We need an autonomous golf ball picker for driving ranges. At the moment someone drives a caged cart around twice a day, and the range either closes or that person gets pelted. The machine should collect balls by itself while the range is open, empty itself into a pit flush with the ground, and go back to its dock. I expect to sell about 150 a year. I'd like parts and assembly to stay under 9,000 euros each, so watch what you spend on tooling.

It should carry 1,000 standard 42.7 mm balls, call it 45 kg, and work at 5 km/h for six hours on a charge. Some ranges slope by 15%, and it has to climb that full. The grass is often wet and soft, it gets rained on, and there's fertiliser about. Greenkeepers hate ruts and scrub marks, so aim for 140 kg empty. It has to fit through a 1.4 m gate and into a dock shelter that's 2.3 m deep and 0.8 m high. The dock supply is 48 V at up to 27 A. I don't want customers burying guide wires.

Staff and the odd golfer do walk out there. If it runs into somebody, it has to feel it and stop within the give of whatever touched them, even downhill on wet grass. There must be a stop button that people can reach, and if it dies in the middle of the field, two people should be able to push it home. Our customers have a workshop with ordinary spanners, so a worn drive or a broken picking part should be something they can swap themselves.

# The design

**What the slope and the day ask for**

I start with 210 kg: 165 kg as a cautious empty mass, plus the balls. On a 15% climb gravity takes 210 × 9.81 × 0.148 = 305 N. I allow 8% of the force square to the slope for soft turf, another 163 N. That is 468 N in all.

On soft turf a 48 V, 40 Ah battery would last only about 5.6 hours, so I take one of 50 Ah, some 5 kg heavier. It holds 2,400 Wh, so six hours leave 400 W on average. The computer, brakes, contactor and sensors take about 56 W of that. This budget argues against any motor that only picks balls.

**One body or two**

A rigid machine with drive wheels in front and the picker behind is simplest. But turning 45° about its drive axle would drag a roller that sits 1.29 m behind sideways through about 1.0 m of grass. I choose a two-wheeled tractor, steered by wheel speed, and a trailer that carries roller and hopper.

A tractor with one axle falls over its wheels unless something holds it in pitch. A castor is the usual answer, but one big enough for turf won't fit under a belly 122 mm from the ground. So the hitch yaws and rolls but stays stiff in pitch. The two drives react with up to 2 × 100 N m, and the battery ahead of the axle adds 24 × 9.81 × 0.203 = 48 N m when they pull backward. The roll shaft is Ø30, in two polymer bushes with their middles 53 mm apart: 248 / 0.053 = 4.7 kN on each from these two moments alone, or 6.0 MPa over 30 × 26 mm.

Yaw ends at 35° on Ø50 rubber buffers. With one wheel driving forward and the other back at peak, the moment is 2 × 100 / 0.203 × 0.408 = 402 N m. At a lever of 115 mm that is 3.5 kN, so the knuckle has solid wings, milled in one piece with it from 6061. Roll meets small rubbers at 16° and solid dogs at 18°.

**Picking without a motor**

A driven brush would need a motor, a driver and a cable of its own. Discs that roll on the grass need none of these; they only add some drag. I use 18 discs of Ø350 at 47.5 mm pitch. A ball on hard ground has its middle 21 mm up, at radius 154 on the disc. Raised beads on either side of that radius narrow the lane to 40.5 mm, so a 42.7 mm ball is squeezed by 2.2 mm as it passes the outer ones, snaps in between and is carried over the top. More beads reach in to radius 128 and still hold a ball when the discs sink.

The discs are HDPE, which flexes and doesn't rust, and they are injection moulded. At 2,700 a year this is the one piece that earns a mould: beads, ribs and spacer rings come free, where sheet would need machining on both faces. Sawn aluminium tubes space them. Three tie rods clamp the stack through springs, because the stack and the rods move apart by about 0.6 mm over 30 K. The roller floats on two arms, 20 mm down and 45 mm up, so it follows the ground.

A folded comb strips the balls. Its ramp falls 9° toward the hopper; a 15% climb takes away 8.5°, which leaves 0.5°. Whether wet balls still roll on that is to be tested; if they don't, the ramp must be steeper. Rubber guides behind the tyres turn outlying balls inward.

**Emptying 45 kg through a low floor**

A trapdoor comes to mind first. The hopper floor is 340 mm long, though, and its underside is only 105 to 135 mm above the ground, so a door could open only down into the pit, and one jammed by a ball would drag through the grass. I let the whole hopper tip 47° instead. Its front rises, and its floor draws away from a fixed rear wall until a slot of about 110 mm opens. Full, it needs about 65 N m. The actuator's lever never falls below 222 mm, so it needs 65 / 0.222 = 293 N, and I buy one of 750 N. Its 200 mm stroke takes 10 s, and its screw locks itself.

The floor is 21 stainless tubes with 35.5 mm gaps: grass and water fall out and balls don't. Tube of 12 × 1 weighs about 2.3 kg for the set, where solid rod would weigh 7.4 kg.

**Drives**

The climb needs 468 × 0.203 / 2 = 48 N m a wheel. A 500 W motor of 1.6 N m through 45:1 at 85% gives 61 N m, and 65 rpm on a 406 mm turf tyre is 5 km/h. I keep wheel loads out of the gearbox with a turned housing that holds two 6205 bearings. At 680 N a wheel, doubled for bumps, the outer bearing sees 1,360 × 85.5 / 36 = 3.2 kN, against a static rating near 7.8 kN.

**Touching people**

A full-width bar hangs on two sprung knees, and safety sensors see either knee's arm leave its stop. The bar gives 71 mm. Down a wet slope I count on 0.89 m/s² of braking. From 0.25 m/s that takes 8 mm to trip, 13 mm of delay and 35 mm of braking: 56 mm. From 5 km/h the braking alone takes 1.38² / (2 × 0.89) = 1.07 m, and no bumper that fits the gate and shelter gives that much. So two radars hold the machine to 0.25 m/s within 2.5 m of anything they see ahead, by contacts that reach the motor drivers without passing controller or computer.

The stop circuit has two channels outside the controller. One drops brakes and contactor, the other the drivers' torque. The button stands on the front of the right fender.

**Making 150 a year**

The cost aim rules out press tools and castings. The body, comb and guide brackets are laser-cut and folded 5052. The trailer frame is sawn 60 × 40 × 3 tube in 6063, bolted with corner plates, because welding would soften it at the mitres, where the side rails bring their bending. Sleeves inside keep the bolts from crushing it. Hitch weldments and hopper are 304, for wet grass and fertiliser. The bumper's bar, arms and brackets take the knocks, so they are folded from cheap mild steel and zinc coated. Pins, hubs and housings are turned. Flaps are cut on simple steel-rule dies. I buy wheels, gearmotors, battery, actuator, bearings and sensors.

**Wiring, building, mending**

The electronics stand on an aluminium deck that leads their heat to the side walls. Satellite positioning with two antennas gives place and heading without a wire. All of the trailer's leads end in one 7-pole plug and cross the hitch in loops long enough for full yaw and roll. Dock current enters through two nickel-plated copper plates and an ideal diode, which keeps them dead off the dock.

Each drive is built on the bench and pushed through its side wall from outside. Then come deck, tail, battery and skin. The trailer is bolted up separately, takes the finished roller and then the hopper from below, and one king pin couples the two. To change a drive, you take off hood, wheel and hub, unplug it, unscrew its brake lever and undo four bolts. With the trailer jacked up, the roller drops out of slots in its arms once its bearing units are off. With the hood's eight screws out, a latching lever frees each brake for pushing.

**Check against the brief**

- 1,000 balls, 45 kg: about 72 litres against some 68 for loose balls; to be tested.
- 5 km/h: met, at 65 rpm.
- 15% climb, full: met on torque, 48 of 61 N m. The tyres need a grip of 0.35 to 0.4; on wet grass to be tested. If they slip, they need coarser lugs or the axle more load.
- Six hours: met on level soft turf by calculation, and to be tested. At 8% turf drag and 70% drive efficiency the half-full machine takes 187.5 × 9.81 × 0.08 × 1.39 / 0.7 + 56 = 348 W, and 348 W × 6 h = 2,090 of the battery's 2,400 Wh. Straight up and down a 15% slope it's missed: climbing half the time takes 418 × 1.39 / 0.7 / 2 + 56 = 471 W, or 2,830 Wh. There it must work across the slope or get a larger battery. Whether the 310 Wh left over on the level cover ageing cells is still to be checked.
- 140 kg empty: missed. I estimate 165 kg, to be weighed, before the edges, radars and buttons below. The 25 kg too much is more than the whole battery weighs: will the buyer accept it if the turf does?
- Gate and shelter: met, at about 1.25 m wide, 2.09 m long and 0.72 m high with the trailer straight. The trailer's frame is 1.11 m wide, which leaves 0.14 m a side and 0.21 m behind for the edges below and their clearance.
- Emptying itself: met on force; how freely the balls run out is to be tested. They fall across the full width of the hopper, and the wheels have to cross the pit, so it gets a grating with bars across the path and 60 mm gaps. A ball falls through, and a trailer wheel sinks only 4 mm into a gap; the same test must show that balls don't jam there.
- Dock: met for 27 A, as the diode module carries 40 A. The voltage is open: the battery needs some 54 V or more to fill, and a diode can't raise 48 V. The buyer must say what the supply really gives, or a charger has to go in between. Finding its way back onto the contacts is to be tested.
- No guide wire: met under open sky; near tall nets to be tested.
- Collecting while the range is open: how cleanly the discs pick at 5 km/h is to be tested, and so are hits from balls on hood, radars and aerial covers. What breaks needs a guard.
- Rain, fertiliser and soft grass, ruts and scrub marks: to be tested.
- Stopping on touch: 56 of 71 mm by calculation from 0.25 m/s, to be tested. Missed from 5 km/h, where it depends on radars that aren't safety-rated. The bar feels only what it meets in front; the trailer's sides and rear feel nothing. This is the weakest point of the design. Safety-rated radars and an equally rated watch on the wheels' speed must hold that limit, over a field still to be worked out for people who step in from the side. Pressure-sensitive edges on the trailer's sides and rear must trip both stop channels, and the same watch must hold turning and reversing to what their give can stop. How much give that takes, and how the left edge gets past the conduit, is still to be worked out.
- Stop button: missed from the left and behind, where you have to walk round; met from the front and the right, though you have to stoop to 0.29 m. More buttons in series, 0.7 m up on both fenders and the trailer's rear, must put one within reach from every side. Still to be worked out are posts that stand clear of the aerials, a way for the leads into the board's box, whose 18 entries are all taken, and a trailer plug with more poles.
- Pushing home: about 165 N of turf drag on the level when full, and 468 N up a 15% slope, plus the gearboxes; to be tested. How two people manage the slope is still to be worked out.
- Workshop repair: met for drives and roller, with ordinary hand tools.
- 9,000 euros: not costed; bought parts, made parts and assembly hours must be added up before release. Folded sheet, sawn tube and a single mould serve it.

The safety-rated radars, the watch on the wheels' speed, the trailer's edges and the added buttons aren't in the model that follows. They, the costing and the buyer's answers on the weight and the dock's voltage hold up its release.

design.py (build123d, millimetres) builds the pieces and their assembly, and ends with product, the parts list, where each made piece names the folder of its shop programs. Part 1 of 4:

FILE: design.py
"""Range ball picker: a two-wheeled tractor that tows a trailer with a disc roller and a tipping hopper.

x points to the robot's left, y to its rear, z up. The origin of tractor and trailer pieces is on the ground under
the drive axle, with the trailer straight behind; round and repeated pieces have their own.
"""
import math
from collections import Counter
from functools import cache

from build123d import *


# ---------------------------------------------------------------- stock and fits
SHIM, THIN, SHEET, WALL, PLATE, FLAP_T = 0.5, 2, 3, 4, 5, 5
BEND_R = {2: 2.5, 3: 4, 4: 5, 5: 7, 6: 9}  # inside radius by thickness
CLEAR = {3: 3.2, 4: 4.5, 5: 5.5, 6: 6.6, 8: 9, 10: 10.5, 12: 12.5}  # holes for screws
CLINCH_HOLE = {4: 5.4, 6: 8.7, 8: 10.5}
PLAY = 0.25  # end play on each side of a bushed pivot
RUN = 0.05  # a shaft's clearance in its bush
LEAD = 0.5  # lead-in chamfer
LEFT, RIGHT, FRONT, REAR, UP, DOWN = (1, 0, 0), (-1, 0, 0), (0, -1, 0), (0, 1, 0), (0, 0, 1), (0, 0, -1)
SIDES = (1, -1)
ON_BASE = (Align.CENTER, Align.CENTER, Align.MIN)

# ---------------------------------------------------------------- tractor body
BODY_X = 307  # outside of the side walls
BOLTED_X = BODY_X + SHEET  # outside of a sheet that lies on them
HOOD_GAP = 0.5  # hood and nose slip over the walls
HOOD_X = BOLTED_X + HOOD_GAP
NOSE_Y, CREST_Y, BACK_Y = -412, -113, 242
BELLY_Z, CHIN_Z, NOSE_Z, TOP_Z = 122, 138, 322, 494
FLOOR_Z = BELLY_Z + WALL + SHEET
BULKHEAD_Y, BULKHEAD_Z = BACK_Y - SHEET - WALL, 484
HOOD_LINE = [(BACK_Y, TOP_Z), (CREST_Y, TOP_Z), (NOSE_Y, NOSE_Z), (NOSE_Y, CHIN_Z)]
HOOD_LIP, WALL_FLANGE, SEAM_X = 24, 42, 284
PAN_X = 297
TAIL_TIP = (50, 378, 362)  # the hood's tail
TAIL_ROOT_X, TAIL_X, TAIL_Y = 258, 45, 368  # the pointed wall under it
TAIL_ROOT_Z, TAIL_Z = 482, 364

FENDER_X, FENDER_Y, FENDER_Z = 478, -283, 467
FENDER_LINE = [(BACK_Y - 2, FENDER_Z), (-97, FENDER_Z), (FENDER_Y, 350), (FENDER_Y, 135)]
FENDER_TIP_Z, FENDER_FLANGE = 255, 34
BEVEL, BEVEL_W = 68, 34
COVER_Y = (-102, 228)
COVER_FOOT_X = (313, 345)
COVER_TOPS = {1: (402, 549), -1: (392, 502)}  # inner edge and height, left and right
COVER_SKIRT = 30
GNSS_X, GNSS_Y, GNSS_D = 422, 90, 60
RADAR, RADAR_X, RADAR_Y, RADAR_PEG = (40, 30, 24), 420, -70, 15  # looks out of the cover's open front
WHIP_X, WHIP_Y, WHIP_TOP, WHIP_BASE = 425, 175, 717, 26
LEAD_X, LEAD_Y, LEAD_Z = 380, 178, 416  # leads cross the wheel arch here, 75 behind the tread
LEAD_EXIT = 16  # of the leads above the fender
GLAND_D, GLAND_BORE = 20, 14  # passes a lead with its plug on
FLAP_X, FLAP_W, FLAP_BOLT_Z, FLAP_PITCH = 394, 152, 152, 98
FLAP_HEM, STRIP_W = 33, 34
STOP_BUTTON_X, STOP_BUTTON_Z, STOP_BUTTON_L = -355, 290, 47  # on the front of the right fender, clear of wheel and trailer
STOP_LEAD_Y, STOP_LEAD_Z = -200, 350  # its lead goes through the side wall here

CONTACT_W, CONTACT_OUT, CONTACT_BACK, CONTACT_PITCH = 112, 40, 26, 70
CONTACT_Z, CONTACT_GAP, CONTACT_BOLT_Z = 245, 4, 10
INSULATOR_W, INSULATOR_H, INSULATOR_T = 140, 124, 10
TERMINAL_X, TERMINAL_D, TERMINAL_L = 14, 14, INSULATOR_T + 1  # plate, post and lug are clamped metal to metal
RING_LUG_T, RING_LUG_L, RING_LUG_D, SPRING_WASHER = 2, 20.5, 6.8, (14, 6.4, 1.5)
INSULATOR_SCREWS = [(-48, 296), (0, 292), (48, 296), (-48, 197), (48, 197)]

# ---------------------------------------------------------------- drives; z runs outward from the side wall
TYRE_D, TYRE_W, TRACK, LUGS = 406, 165, 816, 52  # turf tyre 16 x 6.50-8
AXLE_Z = TYRE_D / 2
RIM_D, RIM_W, RIM_PCD, RIM_DISC = 203, 137, 101.6, 4  # 8 x 5.375 inch rim, four bolts
RATIO = 45
GEAR_D, GEAR_L, GEAR_PCD, GEAR_PILOT, GEAR_BORE = 110, 108, 94, 70, 24
MOTOR_D, MOTOR_L, BRAKE_D, BRAKE_L, ENCODER_D, ENCODER_L = 104, 110, 87, 36, 58, 24
GEAR_END = -WALL - GEAR_L
MOTOR_END = GEAR_END - MOTOR_L
BRAKE_END = MOTOR_END - BRAKE_L
YOKE_R, YOKE_AT, LEVER_L = 54, MOTOR_END - 8, 80  # the brake's hand release
LEVER_SWITCH = (10, 12, 16)  # beside the yoke; shut only while the lever is home, and wired through the brake's socket
HOUSING_D, HOUSING_T, HOUSING_PCD, HOUSING_BOSS, HOUSING_L = 156, 12, 136, 70, 72
DRIVE_HOLE, DRIVE_NOTCH = 112, (44, 64)
BEARING_BORE, BEARING_D, BEARING_W = 25, 52, 15  # 6205
BEARING_AT = (8, 44)
SEAL_BORE, SEAL_W, SEAL_AT = 35, 7, 64
CLIP_GROOVE = (55, 2.15)  # DIN 472 52 x 2
AXLE_IN, AXLE_SHOULDER, AXLE_OUT, AXLE_COLLAR = -48, 107, 138, 31
KEY_W, KEY_H, KEY_L, KEY_DEEP, KEY_HUB = 8, 7, 32, 4, 3.3  # DIN 6885
KEYS = ((-26, GEAR_BORE), (86, BEARING_BORE))  # middle of each key and its shaft's diameter
HUB_D, HUB_T, HUB_BODY, HUB_PILOT = 128, 12, 50, 60
HUB_START, HUB_FACE = BEARING_AT[1] + BEARING_W, 105
HUB_END = HUB_FACE + RIM_DISC

# ---------------------------------------------------------------- battery and electronics
BATTERY, BATTERY_Y, BATTERY_FOOT = (400, 245, 195), -203, 30
DECK_Z, DECK_Y, DECK_FLANGE = 330, (-62, 226), 36
DECK_OPENING = (360, 68)  # a hand reaches the drives' plugs and brake levers through it
UNIT_FOOT, SOCKET_D, SOCKET_H = 14, 12, 8
BOARD, BOARD_Y, BOARD_Z = (180, 100, 1.6), 163, DECK_Z + 10
BOX, ENTRY = (216, 120, 38), (186, 42, 12)  # the board's sealed box, and the cable entry on its lid
BOX_POSTS = [(j * (BOX[0] / 2 - 7), k * (BOX[1] / 2 - 7)) for j in SIDES for k in SIDES]
ENTRY_Y, ENTRY_PITCH = -31, (20, 18)  # each of the board's upright sockets stands under one of its grommets
PLUG_ROWS = (("right bumper", "supply", "right brake", "main coil", "battery", "dock", "left brake", "computer", "left bumper"),
             ("right driver", "right radar", "lid", "stop", "hitch", "actuator", "trailer", "left radar", "left driver"))
PLUGS = {name: ((k - len(row) // 2) * ENTRY_PITCH[0], ENTRY_Y + (j - 0.5) * ENTRY_PITCH[1]) for j, row in enumerate(PLUG_ROWS) for k, name in enumerate(row)}
BOARD_HOLES = [(x, y) for x in (-80, 0, 80) for y in (ENTRY_Y, 44)]
UNITS = {  # length, width and height, sockets, and places on the deck
    "Motor driver": ((130, 84, 36), 5, [(205, 172), (-205, 172)]),
    "Converter": ((100, 66, 32), 3, [(-215, 86)]),
    "Computer": ((120, 84, 36), 3, [(215, 82)]),
    "RTK receiver": ((70, 46, 22), 3, [(240, -10)]),
    "Contactor": ((46, 44, 52), 3, [(-60, 70)]),
    "Charge module": ((80, 50, 30), 5, [(60, 70)]),
    "Fuse holder": ((60, 30, 26), 2, [(-240, -24)]),
    "Converter fuse": ((50, 24, 22), 2, [(-240, 22)]),
    "Board box": (BOX, 0, [(0, BOARD_Y)]),
}
POLES = [(x, BATTERY_Y + 70, FLOOR_Z + BATTERY[2] + 12) for x in (-113, 140, 0)]  # plus, minus and data
TAIL_GROMMETS = [(62, 420), (-155, 420)]  # x and z in the bulkhead
TAIL_GLAND_AT, SOCKET_AT = (65, 352), (115, 362)  # along the tail's left wall, and z
ISOLATOR_STUDS = [(k * 8, 0, -55) for k in SIDES]  # their tips
LID_SWITCH = (-110, 456)  # x and z on the bulkhead

# ---------------------------------------------------------------- bumper
BAR_Y, BAR_Z, BAR_H, BAR_DEEP = -521, 147, 46, 36
BAR_X, BAR_SWEEP, BAR_END = 543, 34, 100
ARM_PIN, KNEE_PIN, BAR_PIN = (329, -347), (375, -414), (339, -502)
ARM_H, ARM_WEB = 59, 19
ARM_SWING, KNEE_SWING = 42, 70  # until the bar lies on the nose
ARM_Z = BAR_Z + (ARM_H - BAR_H) / 2
LINK_W, LINK_H = 25, BAR_H - 2 * (SHEET + 1 + PLAY)
LINK_L = math.dist(KNEE_PIN, BAR_PIN)
BRACKET_Y, BRACKET_X, BRACKET_GAP = (-362, -290), 347, ARM_H + 2 * (1 + PLAY)
BRACKET_BOLT_Y, BRACKET_BOLT_PITCH = (-350, -302), 24
ARM_HOLE = (339, -371)
SLEEVE_D = 14
SPRING_POST, SPRING_ANCHOR_X, SPRING_Z, BUMPER_SENSOR_Z = (326, -376), 154, 146, 169
SPRING_D, SPRING_WIRE, SPRING_COILS, SPRING_FREE = 16, 2.5, 52, 155  # free length inside the hooks; 67 N at rest, 121 N at full stroke
POST_SLEEVE = (10, 6.4, ARM_H - 2 * SHEET)  # outside, inside and length; the spring hooks round it, and the sensor sees it
SPRING_HOOKS = (SPRING_ANCHOR_X - 3, SPRING_POST[0] + POST_SLEEVE[0] / 2)  # they bear on the far sides of anchor bolt and post sleeve
SPRING_L = SPRING_HOOKS[1] - SPRING_HOOKS[0]

# ---------------------------------------------------------------- hitch
HITCH_Y, HITCH_Z = 420, 291
YAW_NOW, YAW = -9.6, 35
KING_D, KING_BUSH, ROLL_D, ROLL_BUSH = 25, 28, 30, 34
KNUCKLE_W, KNUCKLE_H, KNUCKLE_NOSE, KNUCKLE_TAIL = 60, 64, 46, 75
KNUCKLE_SOCKET, CROSS_BOLT_Y, MAGNET_Y = 52, 50, -31
KING_THREAD, CROSS_HOLE, MAGNET_HOLE = 30, 10.2, 10.1
KING_HEAD, KING_FLATS, KEEPER = (35, 6), 27, (10, 24)  # two keepers hold the head by its flats
YAW_STOP_D, YAW_STOP_H, YAW_STOP_AT = 50, 20, 50  # rubber buffers on the tail's walls, 115 from the king pin
WING_X, WING_ROOT, WING_TIP = 140, 24, 12  # the knuckle's wings meet them
LUG_GAP, LUG_R = KNUCKLE_H + 2 * (1.5 + PLAY), 32
LOW_LUG_Z, HIGH_LUG_Z = HITCH_Z - LUG_GAP / 2, HITCH_Z + LUG_GAP / 2
POST_X = 53  # inside of the cheeks
BLOCK_L, BLOCK_H, BLOCK_PITCH = 75, 56, (46, 32)
BLOCK_X = POST_X - SHIM  # the shims are picked to suit the weldment
BLOCK_Y = HITCH_Y + KNUCKLE_TAIL + 2 + PLAY
STOP_X, STOP_Y, STOP_D, STOP_H = 21, 482, 20, 15  # rubber roll stops
DOG_L, DOG_ROOT, DOG_ANGLE = 14, 1.5, 18  # two dogs on the block catch the knuckle's sides at this roll, just behind the rubber

# ---------------------------------------------------------------- trailer frame
FRAME_X, FRAME_Y, FRAME_Z = 557, (603, 1561), 296
RAIL_W, RAIL_H, RAIL_T, RAIL_R = 40, 60, 3, 4
UNDER_Z, RAIL_Z = FRAME_Z - RAIL_H, FRAME_Z - RAIL_H / 2
RAIL_X, FRONT_RAIL_Y, REAR_RAIL_Y = FRAME_X - RAIL_W / 2, FRAME_Y[0] + RAIL_W / 2, FRAME_Y[1] - RAIL_W / 2
INSIDE_X = FRAME_X - RAIL_W
CORNER_BOLT_X = (477, 511)
FRONT_CORNER_Y, REAR_CORNER_Y = (649, 683), (1417, 1515)
MITRE_R = 15  # inside corner of the plates over and under a front mitre, which carry the side rail's bending
CLEAT_LEG, CLEAT_H, CLEAT_T, CLEAT_CROSS, CLEAT_SIDE = 112, 40, 6, (30, 59, 89), 100
DRAIN_X = 167
TONGUE_X, TONGUE_WEB_X, TONGUE_TIP = 446, 358, (66, 468)
TONGUE_BOLT_X = (80, 245, 300, 428)
JAW_SHIMS = 4  # the tongue's jaw is 2 wider than the rail; two to six shims under the rail take that up
STRAP_Z = UNDER_Z - JAW_SHIMS * SHIM
TONGUE_Z = STRAP_Z + SHEET
STRAP_X, STRAP_Y = 105, 545
CHEEK = [(490, 490), (486, 402), (497, 335), (497, TONGUE_Z), (593, TONGUE_Z), (600, 246), (600, 292), (567, 340), (548, 403), (521, 490)]
CHEEK_TAB, CHEEK_TAB_Y = 20, (517, 568)  # stand in slots of the tongue for welding
GUIDE_IN, GUIDE_OUT, GUIDE_LOW_Z = (381, 586), (553, 528), 90
GUIDE_W, GUIDE_BOLT_Z, GUIDE_PITCH = 180, 187, 104
GUIDE_HEM, GUIDE_T = 18, 6  # the hem hangs below the middle of a ball
SMALL_D, SMALL_W, SMALL_HUB, SMALL_BORE = 220, 65, 75, 20  # pneumatic wheel 2.50-4
SMALL_X, SMALL_Y, SMALL_Z = 500, 1442, SMALL_D / 2
STUB_COLLAR = FRAME_X - PLATE - SMALL_X - SMALL_HUB / 2
STUB_TIP, STUB_GROOVE, STUB_THREAD = 6, (19, 1.3), 28  # for DIN 471 20 x 1.2
STUB_D, STUB_FLATS = 28, (24, 11)  # across and along, for a spanner
CONDUIT_D, CONDUIT_Z, CLIP_R, CLIP_RISE = 16, 256, 11, 14.5
CLIP_X, CLIP_Y = 370, (723, 929, 1139)
RIVET_NUT, CRUSH_SLEEVE = (7, 5, 11), (15, 9, RAIL_H - RAIL_T)  # outside, inside and length

# ---------------------------------------------------------------- hopper and actuator
PIVOT_Y, PIVOT_Z, PIVOT_LUG_X = 962, 208, 549
PIVOT_BOLT_X, PIVOT_BOLT_Y, RAIL_PLATE_Y = 529, (PIVOT_Y - 30, PIVOT_Y + 30), 906
SHOULDER_D, SHOULDER_L, PIVOT_BUSH = 12, 10, 14
HOPPER_X = 509  # inside of the side plates
BOSS_D, BOSS_L = 40, PIVOT_LUG_X - PLATE - 1.5 - HOPPER_X - THIN
BOSS_SPIGOT, DOUBLER_D = 20, 110
HOPPER_FRONT = [(694, 342), (656, 304), (656, 215), (728, 116)]
HOPPER_SIDE = [(692, 345), (653, 306), (653, 140), (665, 114), (730, 112), (1046, 82), (1046, 215), (1003, 310), (975, 345)]
NOTCH_X, NOTCH_Z, POCKET_Y = 76, 185, 810  # a closed pocket in the front wall passes the actuator
HOPPER_FOOT = 25  # stiffens the wall under the notch
PITCH, RODS = 47.5, 21  # of the floor rods, and of the discs
ROD_D, ROD_WALL, ROD_SLOPE, ROD_L = 12, 1, 5, 342
ROD_START = (703, 141)  # where the hook ends and the floor begins
HOOK_R, HOOK_ANGLE, HOOK_L = 24, 70, 24
SILL, SILL_WALL, SILL_AT = 20, 2, 326
SILL_INSERT_L = 12  # takes the screw in each end of the sill
BEAM_Y, BEAM_Z, BEAM_W, BEAM_H, BEAM_T = 871, 379, 30, 60, 1.5
BEAM_BOLT_Z = (310, 332)
STRUT_X, STRUT_W = 165, 18
BUFFER_D, BUFFER_HOLE, BUFFER_L, BUFFER_Y = 32, 8.5, 42, 742
POST_PIN, ROD_PIN = (503, 476), (BEAM_Y, 440)
ACTUATOR_L, STROKE, THRUST = math.dist(POST_PIN, ROD_PIN), 200, 750
TIP = 47  # opens a slot of 2.6 balls behind the floor
ACTUATOR_TILT = math.degrees(math.atan2(ROD_PIN[1] - POST_PIN[1], ROD_PIN[0] - POST_PIN[0]))
TUBE_D, RAM_D, EYE_W, EYE_BUSH, ROD_PIN_L = 33, 20, 24, (12, 10, 15), 35
SHROUD_X, SHROUD_Z, SHROUD_Y = 62, 495, (516, 945)
SHROUD_EDGE = [(945, 415, 5), (700, 409), (678, 383, 8), (516, 411, 5)]
SHROUD_BOLT_AT, SHROUD_SLOT_AT, SHROUD_GATE = (930, 425), (903, 427), (33, 455)  # the actuator's rod runs out through the gate
LEVEL, LEVEL_X, LEVEL_Z = (16, 14, 32), 42, 462  # a sensor inside the cover looks down on the balls
SADDLE_AT, SADDLE_T, SADDLE_Z, SADDLE_BOLT_Z, SADDLE_BORE = 258, 20, (-30, 36), -17, TUBE_D + 0.2

# ---------------------------------------------------------------- roller and comb
ROLLER_Y, DISC_D, DISCS = 1289, 350, 18
ROLLER_Z = DISC_D / 2
DISC_T, BEAD_H, BEAD_W = 5, 1, 5
BEADS = (169, 159, 149, 138, 128)  # 40.5 apart across a lane; a ball of 42.7 snaps in at 154 on hard ground, and down to 133 in soft turf
WINDOWS, WINDOW_R, WINDOW_W, WINDOW_ARC = 18, (BEADS[2] + BEADS[3]) / 2, 5, 7
RIBS, RIB = 36, (3, 0.5)  # across the outer beads
DISC_BORE, TIE_HOLE, RING_W, RING_H = 20.5, 8.4, 4, 1.5  # the shaft centres the discs, three tie rods key them, and a ring on each face centres a spacer
STACK_X = (DISCS - 1) * PITCH / 2 + DISC_T / 2
SPACER_D, SPACER_T, TIE_PCD, SHAFT_D, SHAFT_L = 90, 2, 62, 20, 1040
END_PLATE_D, END_PLATE_X, END_BOLT_R = 270, STACK_X + RING_H, 118
COUNT_R, COUNT_GAP = 80, 15  # three magnets lie flush in the left end plate; the arms give 2 under the roller's whole grip on the turf
FLANGE_D, FLANGE_T, FLANGE_BOSS, FLANGE_L = 96, 8, 40, 24
FLANGE_X = END_PLATE_X + SHEET
TIE_L, TIE_END, TIE_WASHER = 885, 431, (16, 8.4, 1.6)
TIE_SPRING_D, TIE_SPRING_WIRE, TIE_SPRING_COILS, TIE_SPRING_FREE, TIE_SPRING_L = 16, 3, 3, 23.5, 21  # 270 N each; the stack moves 0.6 in 30 K
COMB_Y, COMB_EAR_Y, COMB_BACK_Y, COMB_BOLT_Y = 1062, 1049, 1150, (1064, 1099, 1135)
COMB_X, COMB_Z, COMB_LOW_Z, COMB_FLANGE = 505, FRAME_Z + WALL, 92, 72
RAMP_X, RAMP_Z, RAMP_SLOPE, RAMP_CREST_Y = 436, 290, 9, 1205  # a stripped ball rolls into the hopper even on a 15% climb
FINGER_ROOT_Y, FINGER_TIP_Y, FINGER_SLOT, FINGER_TIP = 1128, 1325, 12, 10
FINGER_DROP = 22  # the tips dive under the balls wherever the roller floats
KNOB_Y, KNOB_Z, KNOB_L = 1085, 112, 12
HANGER_Y, HANGER_LOW_Z, HANGER_WEB_Z = 1064, 131, (100, 219)  # ties the comb's side flange to the rail, and so carries the roller's pivot and stops
HANGER_BOLT_Y, HANGER_BOLT_Z, HANGER_SLOT = 1117, (150, 205), 12
SWING_Y, SWING_Z, SWING_BAR_D = 1092, 205, 25
SWING, HEELS = (-6, 13), (-40, 75)  # the roller drops 20 and rises 45
SWING_ARM_X, SWING_ARM_T = 478, 6
SWING_BAR_X = COMB_X - WALL - 1.5
UNIT_BOLTS, UNIT_TILT, UNIT_FLANGE = 90, 25, 12  # flange unit UCFL204
ROLLER_SENSOR = (ROLLER_Y - COUNT_R, ROLLER_Z)


# ================================================================ helpers
def at(point, way, across=None):
    """A place whose z axis points along way."""
    return Location(Plane(origin=point, z_dir=way, x_dir=across))


def both(points, way):
    """Places on the left, and their mirror images on the right."""
    return [at((s * x, y, z), (s * way[0], way[1], way[2])) for s in SIDES for x, y, z in points]


def ring(diameter, count, start=0, z=0):
    return [Pos(0, 0, z) * place for place in PolarLocations(diameter / 2, count, start).local_locations]


def heading(degrees):
    return math.cos(math.radians(degrees)), math.sin(math.radians(degrees))


def yz(x, points):
    return [(x, *p) for p in points]


def xz(y, points):
    return [(p[0], y, *p[1:]) for p in points]


def xy(z, points):
    return [(*p[:2], z, *p[2:]) for p in points]


def symmetric(half):
    """An outline from its left half."""
    return [*half, *[(-p[0], *p[1:]) for p in reversed(half)]]


def inward(points, k):
    """Square to edge k of an outline, into it."""
    normal = sum((a.cross(b) for a, b in zip(points, points[1:] + points[:1])), Vector())
    return normal.cross(points[(k + 1) % len(points)] - points[k]).normalized()


def set_back(points, by):
    """An outline whose edge k is moved in by by[k]."""
    moved = []
    for k, point in enumerate(points):
        j = (k - 1) % len(points)
        m, n, a, b = inward(points, j), inward(points, k), by.get(j, 0), by.get(k, 0)
        c = m.dot(n)
        moved.append(point + (m * (a - c * b) + n * (b - c * a)) / (1 - c * c))
    return moved


def inset(line, by):
    """A side profile (y, z) that runs forward and then down, moved in by so much; its ends stay square."""
    closed = [Vector(p) for p in (*line, (line[0][0], line[-1][1]))]
    return [(p.X, p.Y) for p in set_back(closed, dict.fromkeys(range(len(line) - 1), by))[:-1]]


def lips(outer, inner, gap=1):
    """Mitred flanges between two lines."""
    flanges = []
    for a, b, c, d in zip(outer, outer[1:], inner[1:], inner):
        step = (Vector(b) - Vector(a)).normalized() * gap
        flanges.append([tuple(p) for p in (Vector(a) + step, Vector(b) - step, Vector(c) - step, Vector(d) + step)])
    return flanges


def flange(a, b, way, width, corner=4):
    """A plain flange on the edge from a to b."""
    out = Vector(way).normalized() * width
    return [a, b, (*(Vector(b) + out), corner), (*(Vector(a) + out), corner)]


def face_of(points, radii=()):
    face = Face(Wire.make_polygon(points))
    for radius in set(radii) - {0}:
        corners = [point for point, r in zip(points, radii) if r == radius]
        face = face.fillet_2d(radius, [v for v in face.vertices() if any((Vector(v) - point).length < 1e-4 for point in corners)])
    return face


def fold(t, facing, *walls):
    """Adds folded sheet of thickness t. Each wall is an outline of (x, y, z) or (x, y, z, corner radius) on one face of
    the sheet. The first looks toward facing, with the metal behind it; each later one hangs by its first edge on an earlier one."""
    outlines = [[Vector(*p[:3]) for p in wall] for wall in walls]
    normals, backs, bends, solids = [Vector(facing).normalized()], [{} for _ in walls], [], []
    for k, points in enumerate(outlines[1:], 1):
        middle = (points[0] + points[1]) / 2
        j, i = next((j, i) for j in range(k) for i, (a, b) in enumerate(zip(outlines[j], outlines[j][1:] + outlines[j][:1]))
                    if (middle - a).length + (middle - b).length - (b - a).length < 1e-6)
        out, on = -inward(outlines[j], i), inward(points, 0)
        angle, axis, away = out.get_angle(on), out.cross(on).normalized(), on.dot(normals[j]) < 0
        normals.append(normals[j].rotate(Axis((0, 0, 0), axis), angle))
        relief = [t * (n % len(outlines[j]) in backs[j]) for n in (i - 1, i + 1)]
        backs[j][i] = backs[k][0] = (BEND_R[t] + t * away) * math.tan(math.radians(angle / 2))
        bends.append((j, i, k, angle, axis, -BEND_R[t] - t if away else BEND_R[t], relief))
    flats = [set_back(points, by) for points, by in zip(outlines, backs)]
    for wall, points, normal in zip(walls, flats, normals):
        solids.append(Solid.extrude(face_of(points, [p[3] if len(p) > 3 else 0 for p in wall]), normal * -t))
    for j, i, k, angle, axis, centre, relief in bends:
        a, b = flats[j][i], flats[j][(i + 1) % len(flats[j])]
        along = (b - a).normalized()
        low, high = sorted((p - a).dot(along) for p in flats[k][:2])
        p, q = a + along * max(low, relief[0]), a + along * min(high, (b - a).length - relief[1])
        section = face_of([p, q, q - normals[j] * t, p - normals[j] * t])
        solids.append(Solid.revolve(section, angle, Axis(p + normals[j] * centre, axis)))
    add(solids)


def bore(places, d, depth, above=0.5):
    """Cuts holes that run down from each place."""
    with Locations(*[place * Pos(0, 0, -depth) for place in places]):
        Cylinder(d / 2, depth + above, align=ON_BASE, mode=Mode.SUBTRACT)


def blind(places, d, depth):
    """Cuts tapped holes that end in the drill's point."""
    bore(places, d, depth)
    with Locations(*[place * Pos(0, 0, -depth) * Rot(180, 0, 0) for place in places]):
        Cone(d / 2, 0, 0.3 * d, align=ON_BASE, mode=Mode.SUBTRACT)


def steps(*sizes, mode=Mode.ADD):
    """Adds or cuts round steps (diameter, from, to) along z."""
    for d, low, high in sizes:
        with Locations((0, 0, low)):
            Cylinder(d / 2, high - low, align=ON_BASE, mode=mode)


def circles(part, *which):
    """The round edges (diameter, z) about the z axis."""
    return [e for e in part.edges().filter_by(GeomType.CIRCLE) for d, z in which
            if abs(e.radius - d / 2) < 1e-3 and (e.arc_center - Vector(0, 0, z)).length < 1e-3]


def mirrored(piece):
    with BuildPart() as twin:
        mirror(piece, about=Plane.YZ)
    return twin.part


# ================================================================ places of the links
FIXED = Location()
TRAILER = Pos(0, HITCH_Y, 0) * Rot(0, 0, YAW_NOW) * Pos(0, -HITCH_Y, 0)
HAND = {1: Location(), -1: Rot(0, 180, 0)}  # turns a piece over for the right side
DRIVES = [Location((s * BODY_X, 0, AXLE_Z), (0, s * 90, 0)) for s in SIDES]
MOTORS = [drive * Rot(0, 0, s * 90) for drive, s in zip(DRIVES, SIDES)]  # their sockets look up
YOKE = at((0, YOKE_R, YOKE_AT), REAR, LEFT)
WHEELS = [drive * Pos(0, 0, TRACK / 2 - BODY_X) for drive in DRIVES]
ROLLER = [Location((0, ROLLER_Y, ROLLER_Z), (0, s * 90, 0)) * Rot(0, 0, 90 + s * 90) for s in SIDES]  # z outward, x up
BEARING_UNITS = [at((s * (SWING_ARM_X + SWING_ARM_T), ROLLER_Y, ROLLER_Z), (s, 0, 0), (0, *heading(UNIT_TILT))) for s in SIDES]
SMALL_WHEELS = [Location((s * SMALL_X, SMALL_Y, SMALL_Z), (0, s * 90, 0)) for s in SIDES]
ACTUATOR = Pos(0, *POST_PIN) * Rot(ACTUATOR_TILT, 0, 0)
FLOOR_LINE = Pos(0, *ROD_START) * Rot(-ROD_SLOPE, 0, 0)
SILL_PLACE = FLOOR_LINE * Pos(0, SILL_AT, -(ROD_D + SILL) / 2)
CORNERS = [at((s * FRAME_X, y, RAIL_Z), (0, 0, -s * k), (-s, 0, 0)) for s in SIDES for y, k in zip(FRAME_Y, SIDES)]  # x along the cross rail
GRUBS = [Rot(0, 0, turn) * at((SHAFT_D / 2 + 5, 0, 28.8), LEFT) for turn in (30, 150)]  # in a bearing unit's inner ring
GUIDE_WAY = (Vector(GUIDE_OUT) - Vector(GUIDE_IN)).normalized()
GUIDES = [at((s * (GUIDE_IN[0] + GUIDE_OUT[0]) / 2, (GUIDE_IN[1] + GUIDE_OUT[1]) / 2, GUIDE_BOLT_Z), (s * GUIDE_WAY.Y, -GUIDE_WAY.X, 0), (GUIDE_WAY.X, s * GUIDE_WAY.Y, 0)) for s in SIDES]
FLAPS = [at((s * FLAP_X, FENDER_Y + SHEET, FLAP_BOLT_Z), REAR, RIGHT) for s in SIDES]
CONTACTS = [Pos(0, NOSE_Y, CONTACT_Z) * HAND[s] for s in SIDES]
BEVEL_DOWN = Vector(heading(BEVEL)[0], 0, -heading(BEVEL)[1])
BEVEL_OUT = Vector(heading(BEVEL)[1], 0, heading(BEVEL)[0])
WHISKER = at(Vector(FENDER_X, FENDER_Y, FLAP_BOLT_Z) + Vector(*heading(BEVEL)) * 20, (*heading(BEVEL - 90), 0), UP)
TAIL_WAY = Vector(TAIL_ROOT_X - TAIL_X, BACK_Y - TAIL_Y).normalized()
TAIL_OUT = Vector(-TAIL_WAY.Y, TAIL_WAY.X)
TAIL_GLAND, SOCKET = [at(Vector(TAIL_X, TAIL_Y, z) + TAIL_WAY * run, TAIL_OUT, UP) for run, z in (TAIL_GLAND_AT, SOCKET_AT)]
YAW_STOPS = both([tuple(Vector(TAIL_X, TAIL_Y, HITCH_Z) + TAIL_WAY * YAW_STOP_AT)], tuple(TAIL_OUT))
STOP_BUTTON = at((STOP_BUTTON_X, FENDER_Y, STOP_BUTTON_Z), FRONT, LEFT)
STOP_GLAND = at((-BODY_X, STOP_LEAD_Y, STOP_LEAD_Z), RIGHT)
ISOLATOR = at((TAIL_GROMMETS[1][0], 265, LOW_LUG_Z - PLATE), DOWN, LEFT)  # its key hangs under the tail
HITCH_SENSOR = Pos(0, HITCH_Y + MAGNET_Y, HIGH_LUG_Z + PLATE)
GROMMETS = [at((x, BULKHEAD_Y, z), REAR) for x, z in TAIL_GROMMETS]
LEAD_GROMMETS = both([(LEAD_X, LEAD_Y, FENDER_Z)], UP)
GLANDS = both([(BODY_X, LEAD_Y, LEAD_Z)], LEFT)
GNSS, RADARS = ([Pos(s * x, y, FENDER_Z) for s in SIDES] for x, y in ((GNSS_X, GNSS_Y), (RADAR_X, RADAR_Y)))
BOX_PLACE = Pos(0, BOARD_Y, DECK_Z)
PLUG_BRANCH = Pos(0, 0, 18) * Rot(0, 55, 0) * Pos(0, 0, 22)  # of the trailer plug, for the leads of the actuator and the level sensor
LEVEL_SENSOR = Pos(LEVEL_X, SHROUD_Y[1] - THIN, LEVEL_Z)
WHIP = Pos(WHIP_X, WHIP_Y, FENDER_Z)
BUMPER_SENSORS = both([(SPRING_POST[0] - POST_SLEEVE[0] / 2 - 1, SPRING_POST[1], BUMPER_SENSOR_Z)], LEFT)  # their nuts set the gap
COUNTER = at((FLANGE_X + COUNT_GAP, *ROLLER_SENSOR), RIGHT)
COUNT_SEATS = ring(2 * COUNT_R, 3, 60)
CLIPS = [at((CLIP_X, FRAME_Y[0], CONDUIT_Z), FRONT, UP), *[at((FRAME_X, y, CONDUIT_Z), LEFT, UP) for y in CLIP_Y]]
SPRINGS = both([(SPRING_HOOKS[0], SPRING_POST[1], SPRING_Z)], LEFT)


def pin(point, s, z):
    return s * point[0], point[1], z


# ================================================================ screwed joints
class Bolts:
    """Like screws of one joint. Their heads bear at places, and their nuts lie grip further in.
    into: the sheet (left, right) that carries clinch nuts; body: the link (left, right) that they move with."""

    every, count = [], Counter()

    def __init__(self, screw, places, grip, nut=False, into=None, link=FIXED, body=("tractor",)):
        self.screw, self.places, self.grip, self.into, self.link, self.body = screw, places, grip, into, link, body
        self.d, self.length = (int(n) for n in screw.rpartition("M")[2].split("x"))
        self.nut = f"Clinch nut M{self.d}" if into else f"Lock nut M{self.d}" if nut else None
        self.screws, self.nuts = self.numbered(screw), self.numbered(self.nut) if self.nut else []
        Bolts.every.append(self)

    def numbered(self, kind):
        Bolts.count[kind] += len(self.places)
        return [f"{kind}-{Bolts.count[kind] - k}" for k in reversed(range(len(self.places)))]

    def side(self, pair):
        return [pair[0 if place.position.X >= 0 else -1] for place in self.places]

    def seats(self):
        return [place * Pos(0, 0, -self.grip) * Rot(180, 0, 0) for place in self.places]


def holes(*joints):
    for joint in joints:
        bore(joint.places, CLEAR[joint.d], joint.grip + 0.5)


def clinch_holes(*joints):
    for joint in joints:
        bore(joint.places, CLINCH_HOLE[joint.d], joint.grip + 0.5)


def tapped_holes(*joints):
    for joint in joints:
        bore(joint.places, joint.d, joint.length)


def on_slope(run):
    """A point of the hood's side lip, so far down the slope."""
    middle = inset(HOOD_LINE, 15.5)
    return tuple(Vector(HOOD_X, *middle[1]) + Vector(0, NOSE_Y - CREST_Y, NOSE_Z - TOP_Z).normalized() * run)


WALLS, WHEEL_BODIES, ARM_BODIES = ("Left side wall-1", "Right side wall-1"), ("left wheel", "right wheel"), ("left arm", "right arm")
FLOOR_BOLTS = Bolts("Hex bolt M6x12", both([(SEAM_X - 1, y, BELLY_Z) for y in (-345, -200, -70, 70, 195)], DOWN), WALL + SHEET, into=("Floor pan-1",))
BULKHEAD_BOLTS = Bolts("Hex bolt M8x16", both([(SEAM_X - 1, BACK_Y - SHEET, 180)], REAR), WALL + SHEET, into=("Floor pan-1",))
TAIL_BOLTS = Bolts("Hex bolt M8x20", both([(SEAM_X - 1, BACK_Y, z) for z in (278, 380, 458)], REAR), WALL + 2 * SHEET, into=("Floor pan-1",))
HOOD_BOLTS = Bolts("Flange bolt M6x12", both([(SEAM_X, y, TOP_Z) for y in (-23, 159)], UP), SHEET + WALL, into=WALLS)
SLOPE_BOLTS = Bolts("Button screw M6x12", both([on_slope(run) for run in (25, 262)], LEFT), SHEET + HOOD_GAP + WALL, into=WALLS)
NOSE_BOLTS = Bolts("Flange bolt M6x12", both([(SEAM_X, NOSE_Y, z) for z in (292, 200)], FRONT), SHEET + WALL, into=WALLS)
NOSE_SCREWS = Bolts("Button screw M6x12", both([(SEAM_X, NOSE_Y, z) for z in (221, 179)], FRONT), SHEET + WALL, into=WALLS)
FENDER_BOLTS = Bolts("Hex bolt M6x12", both(yz(BOLTED_X, [(-60, FENDER_Z - 21), (150, FENDER_Z - 21), (FENDER_Y + 21, 200), (FENDER_Y + 21, 305), (BACK_Y - 25, 325)]), LEFT), SHEET + WALL, into=WALLS)
COVER_BOLTS = Bolts("Button screw M6x16", both([(327, y, FENDER_Z + SHEET) for y in (-65, 200)], UP), 2 * SHEET, nut=True)
SKIRT_BOLTS = Bolts("Button screw M6x16", both([tuple(Vector(FENDER_X, y, FENDER_Z) + BEVEL_DOWN * 17 + BEVEL_OUT * SHEET) for y in (-70, 65, 200)], tuple(BEVEL_OUT)), 2 * SHEET, nut=True)
FLAP_BOLTS = Bolts("Button screw M6x20", both([(FLAP_X + k * FLAP_PITCH / 2, FENDER_Y, FLAP_BOLT_Z) for k in SIDES], FRONT), 2 * SHEET + FLAP_T, nut=True)
WHISKER_SCREW = Bolts("Button screw M6x12", [WHISKER], SHEET)
INSULATOR_BOLTS = Bolts("Button screw M5x20", [at((x, NOSE_Y, z), FRONT) for x, z in INSULATOR_SCREWS], SHEET + INSULATOR_T, nut=True)
CONTACT_BOLTS = Bolts("Button screw M5x20", [contact * at((k * CONTACT_PITCH / 2, 0, CONTACT_BOLT_Z), FRONT) for contact in CONTACTS for k in SIDES], SHEET + INSULATOR_T, nut=True)
TERMINAL_BOLTS = Bolts("Button screw M6x30", [contact * at((TERMINAL_X, 0, CONTACT_BOLT_Z), FRONT) for contact in CONTACTS], SHEET + TERMINAL_L + RING_LUG_T + SPRING_WASHER[2], nut=True)
TERMINALS = [at(place.position + Vector(0, SHEET), REAR, UP) for place in TERMINAL_BOLTS.places]
GEARBOX_SCREWS = Bolts("Cap screw M8x30", [drive * place for drive in DRIVES for place in ring(GEAR_PCD, 4, 0, HOUSING_T)], HOUSING_T + WALL)
HOUSING_BOLTS = Bolts("Hex bolt M8x25", [drive * place for drive in DRIVES for place in ring(HOUSING_PCD, 4, 45, HOUSING_T)], HOUSING_T + WALL, into=WALLS)
WHEEL_STUDS = Bolts("Hex bolt M12x35", [drive * place * Rot(180, 0, 0) for drive in DRIVES for place in ring(RIM_PCD, 4, 45, HUB_FACE - HUB_T)], HUB_T + RIM_DISC, nut=True, body=WHEEL_BODIES)
BATTERY_BOLTS = Bolts("Hex bolt M8x16", both([((BATTERY[0] + BATTERY_FOOT) / 2, BATTERY_Y + k * 70, FLOOR_Z + WALL) for k in SIDES], UP), WALL + SHEET, into=("Floor pan-1",))
DECK_BOLTS = Bolts("Hex bolt M6x12", both([(BODY_X, y, DECK_Z - 22) for y in (-35, 180)], LEFT), WALL + SHEET, into=("Deck-1",))
UNIT_SCREWS = Bolts("Button screw M4x10", [at((x + k * (size[0] + UNIT_FOOT) / 2, y, DECK_Z + SHEET), UP) for size, _, spots in UNITS.values() for x, y in spots for k in SIDES], 2 * SHEET, into=("Deck-1",))
BOARD_SCREWS = Bolts("Pan screw M3x8", [at((x, BOARD_Y + y, BOARD_Z + BOARD[2]), UP) for x, y in BOARD_HOLES], BOARD[2])
BOX_SCREWS = Bolts("Button screw M4x10", [BOX_PLACE * Pos(x, y, BOX[2] + SHEET) for x, y in BOX_POSTS], SHEET)
LID_SCREWS = Bolts("Button screw M4x10", [at((LID_SWITCH[0] + k * 10, BULKHEAD_Y, LID_SWITCH[1]), REAR) for k in SIDES], SHEET)
SENSOR_SCREWS = Bolts("Button screw M4x10", [HITCH_SENSOR * Pos(k * 19, 0, 5) for k in SIDES], 5)
BRACKET_BOLTS = Bolts("Hex bolt M8x20", both([(BOLTED_X, y, ARM_Z + k * BRACKET_BOLT_PITCH / 2) for y in BRACKET_BOLT_Y for k in SIDES], LEFT), SHEET + WALL, nut=True)
ARM_BOLTS = Bolts("Hex bolt M10x80", both([(*ARM_PIN, ARM_Z + BRACKET_GAP / 2 + SHEET)], UP), BRACKET_GAP + 2 * SHEET, nut=True)
KNEE_BOLTS = Bolts("Hex bolt M10x75", both([(*KNEE_PIN, ARM_Z + ARM_H / 2)], UP), ARM_H, nut=True, body=ARM_BODIES)
BAR_BOLTS = Bolts("Hex bolt M10x60", both([(*BAR_PIN, BAR_Z + BAR_H / 2)], UP), BAR_H, nut=True, body=("bumper",))
SPRING_POSTS = Bolts("Button screw M6x70", both([(*SPRING_POST, ARM_Z + ARM_H / 2)], UP), ARM_H, nut=True, body=ARM_BODIES)
SPRING_ANCHORS = Bolts("Hex bolt M6x40", both([(SPRING_ANCHOR_X, SPRING_POST[1], FLOOR_Z - SHEET)], DOWN), SHEET, nut=True)

TOWED = dict(link=TRAILER, body=("trailer",))
TIPPING = dict(link=TRAILER, body=("hopper",))
FLOATING = dict(link=TRAILER, body=("roller frame",))
TURNING = dict(link=TRAILER, body=("roller",))
SWINGING = dict(link=TRAILER, body=("actuator",))
PLATE_Z = FRAME_Z + SHEET
CROSS_BOLT = Bolts("Hex bolt M10x75", [at((KNUCKLE_W / 2, HITCH_Y + CROSS_BOLT_Y, HITCH_Z), LEFT)], KNUCKLE_W, nut=True, link=TRAILER, body=("knuckle",))
BLOCK_BOLTS = Bolts("Hex bolt M8x20", both([(POST_X + PLATE, BLOCK_Y + (BLOCK_L + j * BLOCK_PITCH[0]) / 2, HITCH_Z + k * BLOCK_PITCH[1] / 2) for j in SIDES for k in SIDES], LEFT), PLATE + SHIM, **TOWED)
STRAP_BOLTS = Bolts("Hex bolt M8x80", both([(TONGUE_BOLT_X[0], FRONT_RAIL_Y, PLATE_Z)], UP), PLATE_Z - STRAP_Z + SHEET, nut=True, **TOWED)
TONGUE_BOLTS = Bolts("Hex bolt M8x75", both([(x, FRONT_RAIL_Y, PLATE_Z) for x in TONGUE_BOLT_X[1:-1]], UP), SHEET + RAIL_H, nut=True, **TOWED)
FRONT_BOLTS = Bolts("Hex bolt M8x80", both([(x, FRONT_RAIL_Y, PLATE_Z) for x in (TONGUE_BOLT_X[-1], *CORNER_BOLT_X)] + [(RAIL_X, y, PLATE_Z) for y in FRONT_CORNER_Y], UP), 2 * SHEET + RAIL_H, nut=True, **TOWED)

REAR_BOLTS = Bolts("Hex bolt M8x75", both([(x, REAR_RAIL_Y, PLATE_Z) for x in CORNER_BOLT_X], UP), SHEET + RAIL_H, nut=True, **TOWED)
FORK_BOLTS = Bolts("Hex bolt M8x80", both([(RAIL_X, y, PLATE_Z) for y in REAR_CORNER_Y], UP), SHEET + RAIL_H + PLATE, nut=True, **TOWED)
LUG_BOLTS = Bolts("Hex bolt M8x80", both([(PIVOT_BOLT_X, y, PLATE_Z) for y in PIVOT_BOLT_Y], UP), SHEET + RAIL_H + PLATE, nut=True, **TOWED)
EAR_BOLTS = Bolts("Hex bolt M8x75", both([(RAIL_X, COMB_BOLT_Y[0], COMB_Z)], UP), WALL + RAIL_H, nut=True, **TOWED)
COMB_BOLTS = Bolts("Hex bolt M8x80", both([(RAIL_X, y, COMB_Z) for y in COMB_BOLT_Y[1:]], UP), 2 * WALL + RAIL_H, nut=True, **TOWED)
HANGER_BOLTS = Bolts("Hex bolt M8x20", both([(COMB_X + WALL, HANGER_BOLT_Y, z) for z in HANGER_BOLT_Z], LEFT), 2 * WALL, nut=True, **TOWED)
KNOB_BOLTS = Bolts("Button screw M8x25", both([(COMB_X + KNOB_L, KNOB_Y, KNOB_Z)], LEFT), KNOB_L + WALL, nut=True, **TOWED)
CLEAT_SCREWS = Bolts("Button screw M6x10", both([(FRAME_X, y, RAIL_Z) for y in (FRAME_Y[0] + CLEAT_SIDE, FRAME_Y[1] - CLEAT_SIDE)], LEFT), RAIL_T, **TOWED)
CORNER_SCREWS = Bolts("Button screw M6x10", both([(FRAME_X - run, FRAME_Y[0], RAIL_Z) for run in CLEAT_CROSS[::2]], FRONT) + both([(FRAME_X - CLEAT_CROSS[1], FRAME_Y[1], RAIL_Z)], REAR), RAIL_T, **TOWED)
STUB_BOLTS = Bolts("Hex bolt M12x25", both([(FRAME_X, SMALL_Y, SMALL_Z)], LEFT), PLATE, **TOWED)
GUIDE_BOLTS = Bolts("Button screw M6x20", [guide * Pos(k * GUIDE_PITCH / 2, 0, GUIDE_T + SHEET) for guide in GUIDES for k in SIDES], 2 * SHEET + GUIDE_T, nut=True, **TOWED)
CLIP_SCREWS = Bolts("Button screw M5x8", [clip * Pos(CLIP_RISE, 0, 1.6) for clip in CLIPS], 1.6, **TOWED)
POST_BOLT = Bolts("Hex bolt M10x130", [at((POST_X + PLATE, *POST_PIN), LEFT)], 2 * (POST_X + PLATE), nut=True, **TOWED)
BEAM_BOLTS = Bolts("Hex bolt M6x16", both([(HOPPER_X + THIN, BEAM_Y, z) for z in BEAM_BOLT_Z], LEFT), THIN + SHEET, nut=True, **TIPPING)
SILL_SCREWS = Bolts("Button screw M6x10", [SILL_PLACE * place for place in both([(HOPPER_X + THIN, 0, 0)], LEFT)], THIN, **TIPPING)
BUFFER_BOLTS = Bolts("Hex bolt M8x55", both([(HOPPER_X + THIN + BUFFER_L, BUFFER_Y, FRAME_Z + BUFFER_D / 2)], LEFT), BUFFER_L + THIN, nut=True, **TIPPING)
SHROUD_BOLTS = Bolts("Hex bolt M8x20", [ACTUATOR * place for place in both([(SHROUD_X, SADDLE_AT, SADDLE_BOLT_Z)], LEFT)], THIN, **SWINGING)
COVER_END_BOLTS = Bolts("Flange bolt M6x12", both([(SHROUD_X, *SHROUD_BOLT_AT)], LEFT), 2 * THIN, into=("Cover end-1",), **SWINGING)
LEVEL_SCREWS = Bolts("Button screw M4x10", [LEVEL_SENSOR * at((0, THIN, k * 10), REAR) for k in SIDES], THIN, **SWINGING)
UNIT_BOLT_SET = Bolts("Hex bolt M10x30", [unit * Pos(k * UNIT_BOLTS / 2, 0, UNIT_FLANGE) for unit in BEARING_UNITS for k in SIDES], SWING_ARM_T + UNIT_FLANGE, nut=True, **FLOATING)
END_BOLTS = Bolts("Button screw M8x25", [end * place * Rot(180, 0, 0) for end in ROLLER for place in ring(2 * END_BOLT_R, 3, 0, STACK_X - DISC_T - RING_H)], DISC_T + 2 * RING_H + SHEET, nut=True, **TURNING)
RAIL_BOLTS = [Pos(place.position.X, place.position.Y, FRAME_Z) for joint in (STRAP_BOLTS, TONGUE_BOLTS, FRONT_BOLTS, REAR_BOLTS, FORK_BOLTS, LUG_BOLTS, EAR_BOLTS, COMB_BOLTS) for place in joint.places]


# ================================================================ tractor: chassis
@cache
def make_left_side_wall():
    (back, top), (crest, _), (front, nose), _ = inset(HOOD_LINE, SHEET)
    back, crest, nose = back - SHEET, crest + 9, nose - 5  # the slope clears the hood's bend
    with BuildPart() as wall:
        fold(WALL, LEFT, yz(BODY_X, [(front, BELLY_Z), (back, BELLY_Z), (back, top), (crest, top), (front, nose)]),
             flange((BODY_X, front + 13, BELLY_Z), (BODY_X, back - 13, BELLY_Z), RIGHT, WALL_FLANGE),
             flange((BODY_X, back, BELLY_Z + 13), (BODY_X, back, top - 13), RIGHT, WALL_FLANGE),
             flange((BODY_X, crest + 6, top), (BODY_X, back - 13, top), RIGHT, WALL_FLANGE),
             flange((BODY_X, front, BELLY_Z + 13), (BODY_X, front, nose - 7), RIGHT, WALL_FLANGE))
        holes(FLOOR_BOLTS, BULKHEAD_BOLTS, TAIL_BOLTS, DECK_BOLTS, BRACKET_BOLTS)
        clinch_holes(HOOD_BOLTS, SLOPE_BOLTS, NOSE_BOLTS, NOSE_SCREWS, FENDER_BOLTS, HOUSING_BOLTS)
        bore(DRIVES[:1], DRIVE_HOLE, WALL)  # the gearmotor goes in here
        with BuildSketch(Plane.YZ.offset(BODY_X)):
            with Locations((0, AXLE_Z + DRIVE_NOTCH[1] / 2)):
                RectangleRounded(*DRIVE_NOTCH, 4)  # passes its socket
        extrude(amount=-WALL, mode=Mode.SUBTRACT)
        bore(GLANDS[:1], GLAND_D + 0.3, WALL)
        bore([at((BODY_X, SPRING_POST[1] + 2, SPRING_Z), LEFT)], SPRING_D + 6, WALL)  # the spring swings rearward in it
        bore([at((BODY_X, SPRING_POST[1], BUMPER_SENSOR_Z), LEFT)], CLEAR[12], WALL)
    return wall.part


def make_right_side_wall():
    with BuildPart() as wall:
        mirror(make_left_side_wall(), about=Plane.YZ)
        bore([STOP_GLAND], GLAND_D + 0.3, WALL)
    return wall.part


def make_floor_pan():  # with the rear bulkhead
    low, front = FLOOR_Z - SHEET, NOSE_Y + SHEET + WALL + 1
    with BuildPart() as pan:
        fold(SHEET, DOWN, xy(low, symmetric([(PAN_X, front), (PAN_X, BULKHEAD_Y)])),
             flange((-PAN_X, BULKHEAD_Y, low), (PAN_X, BULKHEAD_Y, low), UP, BULKHEAD_Z - low),
             flange((-PAN_X, front, low), (PAN_X, front, low), UP, 32))
        holes(SPRING_ANCHORS)
        clinch_holes(FLOOR_BOLTS, BULKHEAD_BOLTS, TAIL_BOLTS, BATTERY_BOLTS)
        with BuildSketch(Plane.XZ.offset(-BULKHEAD_Y)):
            with Locations(*[(place.position.X, place.position.Z) for place in LID_SCREWS.places]):
                SlotCenterToCenter(4, CLEAR[4], rotation=90)  # sets the lid switch against the hood
        extrude(amount=SHEET, mode=Mode.SUBTRACT)
        bore(GROMMETS, 32, SHEET)
    return pan.part


def make_tail_wall():
    def panel(a, b):
        return [(*a[:2], LOW_LUG_Z), a, b, (*b[:2], LOW_LUG_Z)]

    tip, root, edge = ({s: (s * x, y, z) for s in SIDES} for x, y, z in ((TAIL_X, TAIL_Y, TAIL_Z), (TAIL_ROOT_X, BACK_Y, TAIL_ROOT_Z), (BODY_X - 3, BACK_Y, TAIL_ROOT_Z)))
    with BuildPart() as wall:
        fold(SHEET, REAR, panel(tip[1], tip[-1]), *[panel(tip[s], root[s]) for s in SIDES], *[panel(root[s], edge[s]) for s in SIDES])
        holes(TAIL_BOLTS)
        bore([SOCKET], 20.3, SHEET)
        bore([TAIL_GLAND], GLAND_D + 0.3, SHEET)
        bore(YAW_STOPS, CLEAR[10], SHEET)
    return wall.part


def make_tail_floor():  # closes the tail, and is the lower lug of the hitch
    with BuildPart() as floor:
        with BuildSketch(Plane.XY.offset(LOW_LUG_Z - PLATE)):
            Polygon(*symmetric([(TAIL_ROOT_X + 4, BULKHEAD_Y), (TAIL_ROOT_X + 4, BACK_Y + 6), (TAIL_X + 6, TAIL_Y + 6), (LUG_R, HITCH_Y)]), align=None)
            with Locations((0, HITCH_Y)):
                Circle(LUG_R)
                Circle(KING_D / 2, mode=Mode.SUBTRACT)
        extrude(amount=PLATE)
        bore([ISOLATOR], 22.3, PLATE)
    return floor.part


def make_hitch_lug():  # its wings are welded to both sides of the tail, and back the yaw stops
    wing = Vector(TAIL_X, TAIL_Y) + TAIL_WAY * (YAW_STOP_AT + 40)
    with BuildPart() as lug:
        with BuildSketch(Plane.XY.offset(HIGH_LUG_Z)):
            Polygon(*symmetric([(TAIL_X, TAIL_Y), (wing.X, wing.Y), (wing.X + 6, wing.Y + 10), (LUG_R, HITCH_Y)]), align=None)
            with Locations((0, HITCH_Y)):
                Circle(LUG_R)
                Circle(KING_D / 2, mode=Mode.SUBTRACT)
        extrude(amount=PLATE)
        tapped_holes(SENSOR_SCREWS)
    return lug.part


def make_pin_keeper():
    with BuildPart() as keeper:
        with BuildSketch():
            RectangleRounded(*KEEPER, 1.5)
        extrude(amount=PLATE)
    return keeper.part


def make_deck():  # carries the electronics and takes the drivers' heat
    x, (front, back) = BODY_X - WALL, DECK_Y
    with BuildPart() as deck:
        fold(SHEET, UP, xy(DECK_Z, symmetric([(x, front), (x, back)])),
             *[flange((-x + 10, y, DECK_Z), (x - 10, y, DECK_Z), DOWN, 22) for y in DECK_Y],
             *[flange((s * x, front + 10, DECK_Z), (s * x, back - 22, DECK_Z), DOWN, DECK_FLANGE) for s in SIDES])
        clinch_holes(DECK_BOLTS, UNIT_SCREWS)
        with BuildSketch(Plane.XY.offset(DECK_Z)):
            RectangleRounded(*DECK_OPENING, 15)
        extrude(amount=-SHEET, mode=Mode.SUBTRACT)
    return deck.part


def make_safety_board():
    with BuildPart() as board:
        with BuildSketch():
            RectangleRounded(*BOARD[:2], 3)
            with Locations(*BOARD_HOLES):
                Circle(CLEAR[3] / 2, mode=Mode.SUBTRACT)
        extrude(amount=BOARD[2])
    return board.part


# ================================================================ tractor: skin
def hood_lips(s):
    return lips(yz(s * HOOD_X, HOOD_LINE), yz(s * HOOD_X, inset(HOOD_LINE, HOOD_LIP)))


def make_hood():
    def tail_lip(s):
        a, b = Vector(s * HOOD_X, BACK_Y, TOP_Z), Vector(s * TAIL_TIP[0], *TAIL_TIP[1:])
        way = (b - a).normalized()
        return flange(tuple(a + way * 28), tuple(b - way * 4), Vector(DOWN) - way * way.dot(Vector(DOWN)), HOOD_LIP - 2)

    back, crest, nose = ([(s * HOOD_X, y, z) for s in SIDES] for y, z in HOOD_LINE[:3])
    with BuildPart() as hood:
        fold(SHEET, UP, [*back, *crest[::-1]], [*crest, *nose[::-1]], [*back, *symmetric([TAIL_TIP])[::-1]],
             *[lip for s in SIDES for lip in (*hood_lips(s)[:2], tail_lip(s))])
        holes(HOOD_BOLTS, SLOPE_BOLTS)
    return hood.part


def make_nose():
    slope = Vector(0, CREST_Y - NOSE_Y, TOP_Z - NOSE_Z).normalized()
    top = NOSE_Z - SHEET / slope.Y  # its upper flange lies under the hood
    with BuildPart() as nose:
        fold(SHEET, FRONT, xz(NOSE_Y, symmetric([(HOOD_X, CHIN_Z), (HOOD_X, top)])),
             flange((-PAN_X, NOSE_Y, top), (PAN_X, NOSE_Y, top), slope, HOOD_LIP), *[hood_lips(s)[2] for s in SIDES])
        holes(NOSE_BOLTS, NOSE_SCREWS, INSULATOR_BOLTS)
        with BuildSketch(Plane.XZ.offset(-NOSE_Y)):
            with Locations((0, CONTACT_Z)):
                RectangleRounded(CONTACT_W + 8, 2 * CONTACT_BACK + 8, 3)  # keeps the contacts clear of the panel
        extrude(amount=-SHEET, mode=Mode.SUBTRACT)
    return nose.part


def make_insulator():
    with BuildPart() as insulator:
        with BuildSketch(Plane.XZ.offset(-NOSE_Y - SHEET)):
            with Locations((0, CONTACT_Z + 1)):
                RectangleRounded(INSULATOR_W, INSULATOR_H, 6)
        extrude(amount=-INSULATOR_T)
        holes(INSULATOR_BOLTS, CONTACT_BOLTS)
        bore(TERMINAL_BOLTS.places, TERMINAL_D + 0.5, TERMINAL_BOLTS.grip)
    return insulator.part


def make_charging_plate():
    x, z = CONTACT_W / 2, CONTACT_BACK - SHEET
    with BuildPart() as plate:
        fold(SHEET, FRONT, xz(0, symmetric([(x, CONTACT_GAP / 2), (x, z)])), flange((-x, 0, z), (x, 0, z), FRONT, CONTACT_OUT, 12))
        bore([at((k * CONTACT_PITCH / 2, 0, CONTACT_BOLT_Z), FRONT) for k in SIDES], CLEAR[5], SHEET)
        bore([at((TERMINAL_X, 0, CONTACT_BOLT_Z), FRONT)], CLEAR[6], SHEET)
    return plate.part


def make_terminal_post():
    return bobbin(TERMINAL_D, CLEAR[6], TERMINAL_L, LEAD)


@cache
def fender():
    across, down = heading(BEVEL)
    back, crest, knee, foot = ([(x, y, z) for x in (BODY_X, FENDER_X)] for y, z in FENDER_LINE)
    y = FENDER_LINE[0][0]
    with BuildPart() as shell:
        fold(SHEET, UP, [*back, *crest[::-1]], [*crest, *knee[::-1]], [*knee, *foot[::-1]],
             [*back, (FENDER_X, y, FENDER_Z - 30), (BODY_X + 28, y, FENDER_TIP_Z, 8), (BODY_X, y, FENDER_TIP_Z)],
             *lips(yz(FENDER_X, FENDER_LINE), yz(FENDER_X + across * BEVEL_W, inset(FENDER_LINE, down * BEVEL_W))),
             flange((BODY_X, -85, FENDER_Z), (BODY_X, 195, FENDER_Z), DOWN, FENDER_FLANGE),
             flange((BODY_X, FENDER_Y, 175), (BODY_X, FENDER_Y, 330), REAR, FENDER_FLANGE),
             flange((BODY_X, y, FENDER_TIP_Z), (BODY_X, y, 420), FRONT, FENDER_FLANGE + 2))
        holes(FENDER_BOLTS, COVER_BOLTS, SKIRT_BOLTS, FLAP_BOLTS)
        bore([GNSS[0], RADARS[0]], CLEAR[12], SHEET)
        bore([RADARS[0] * Pos(k * RADAR_PEG, 0, 0) for k in SIDES], CLEAR[4], SHEET)  # aim the radar
        bore(LEAD_GROMMETS[:1], GLAND_D, SHEET)
    return shell.part


def make_left_fender():
    with BuildPart() as left:
        add(fender())
        holes(WHISKER_SCREW)
        bore([WHIP], CLEAR[12], SHEET)
    return left.part
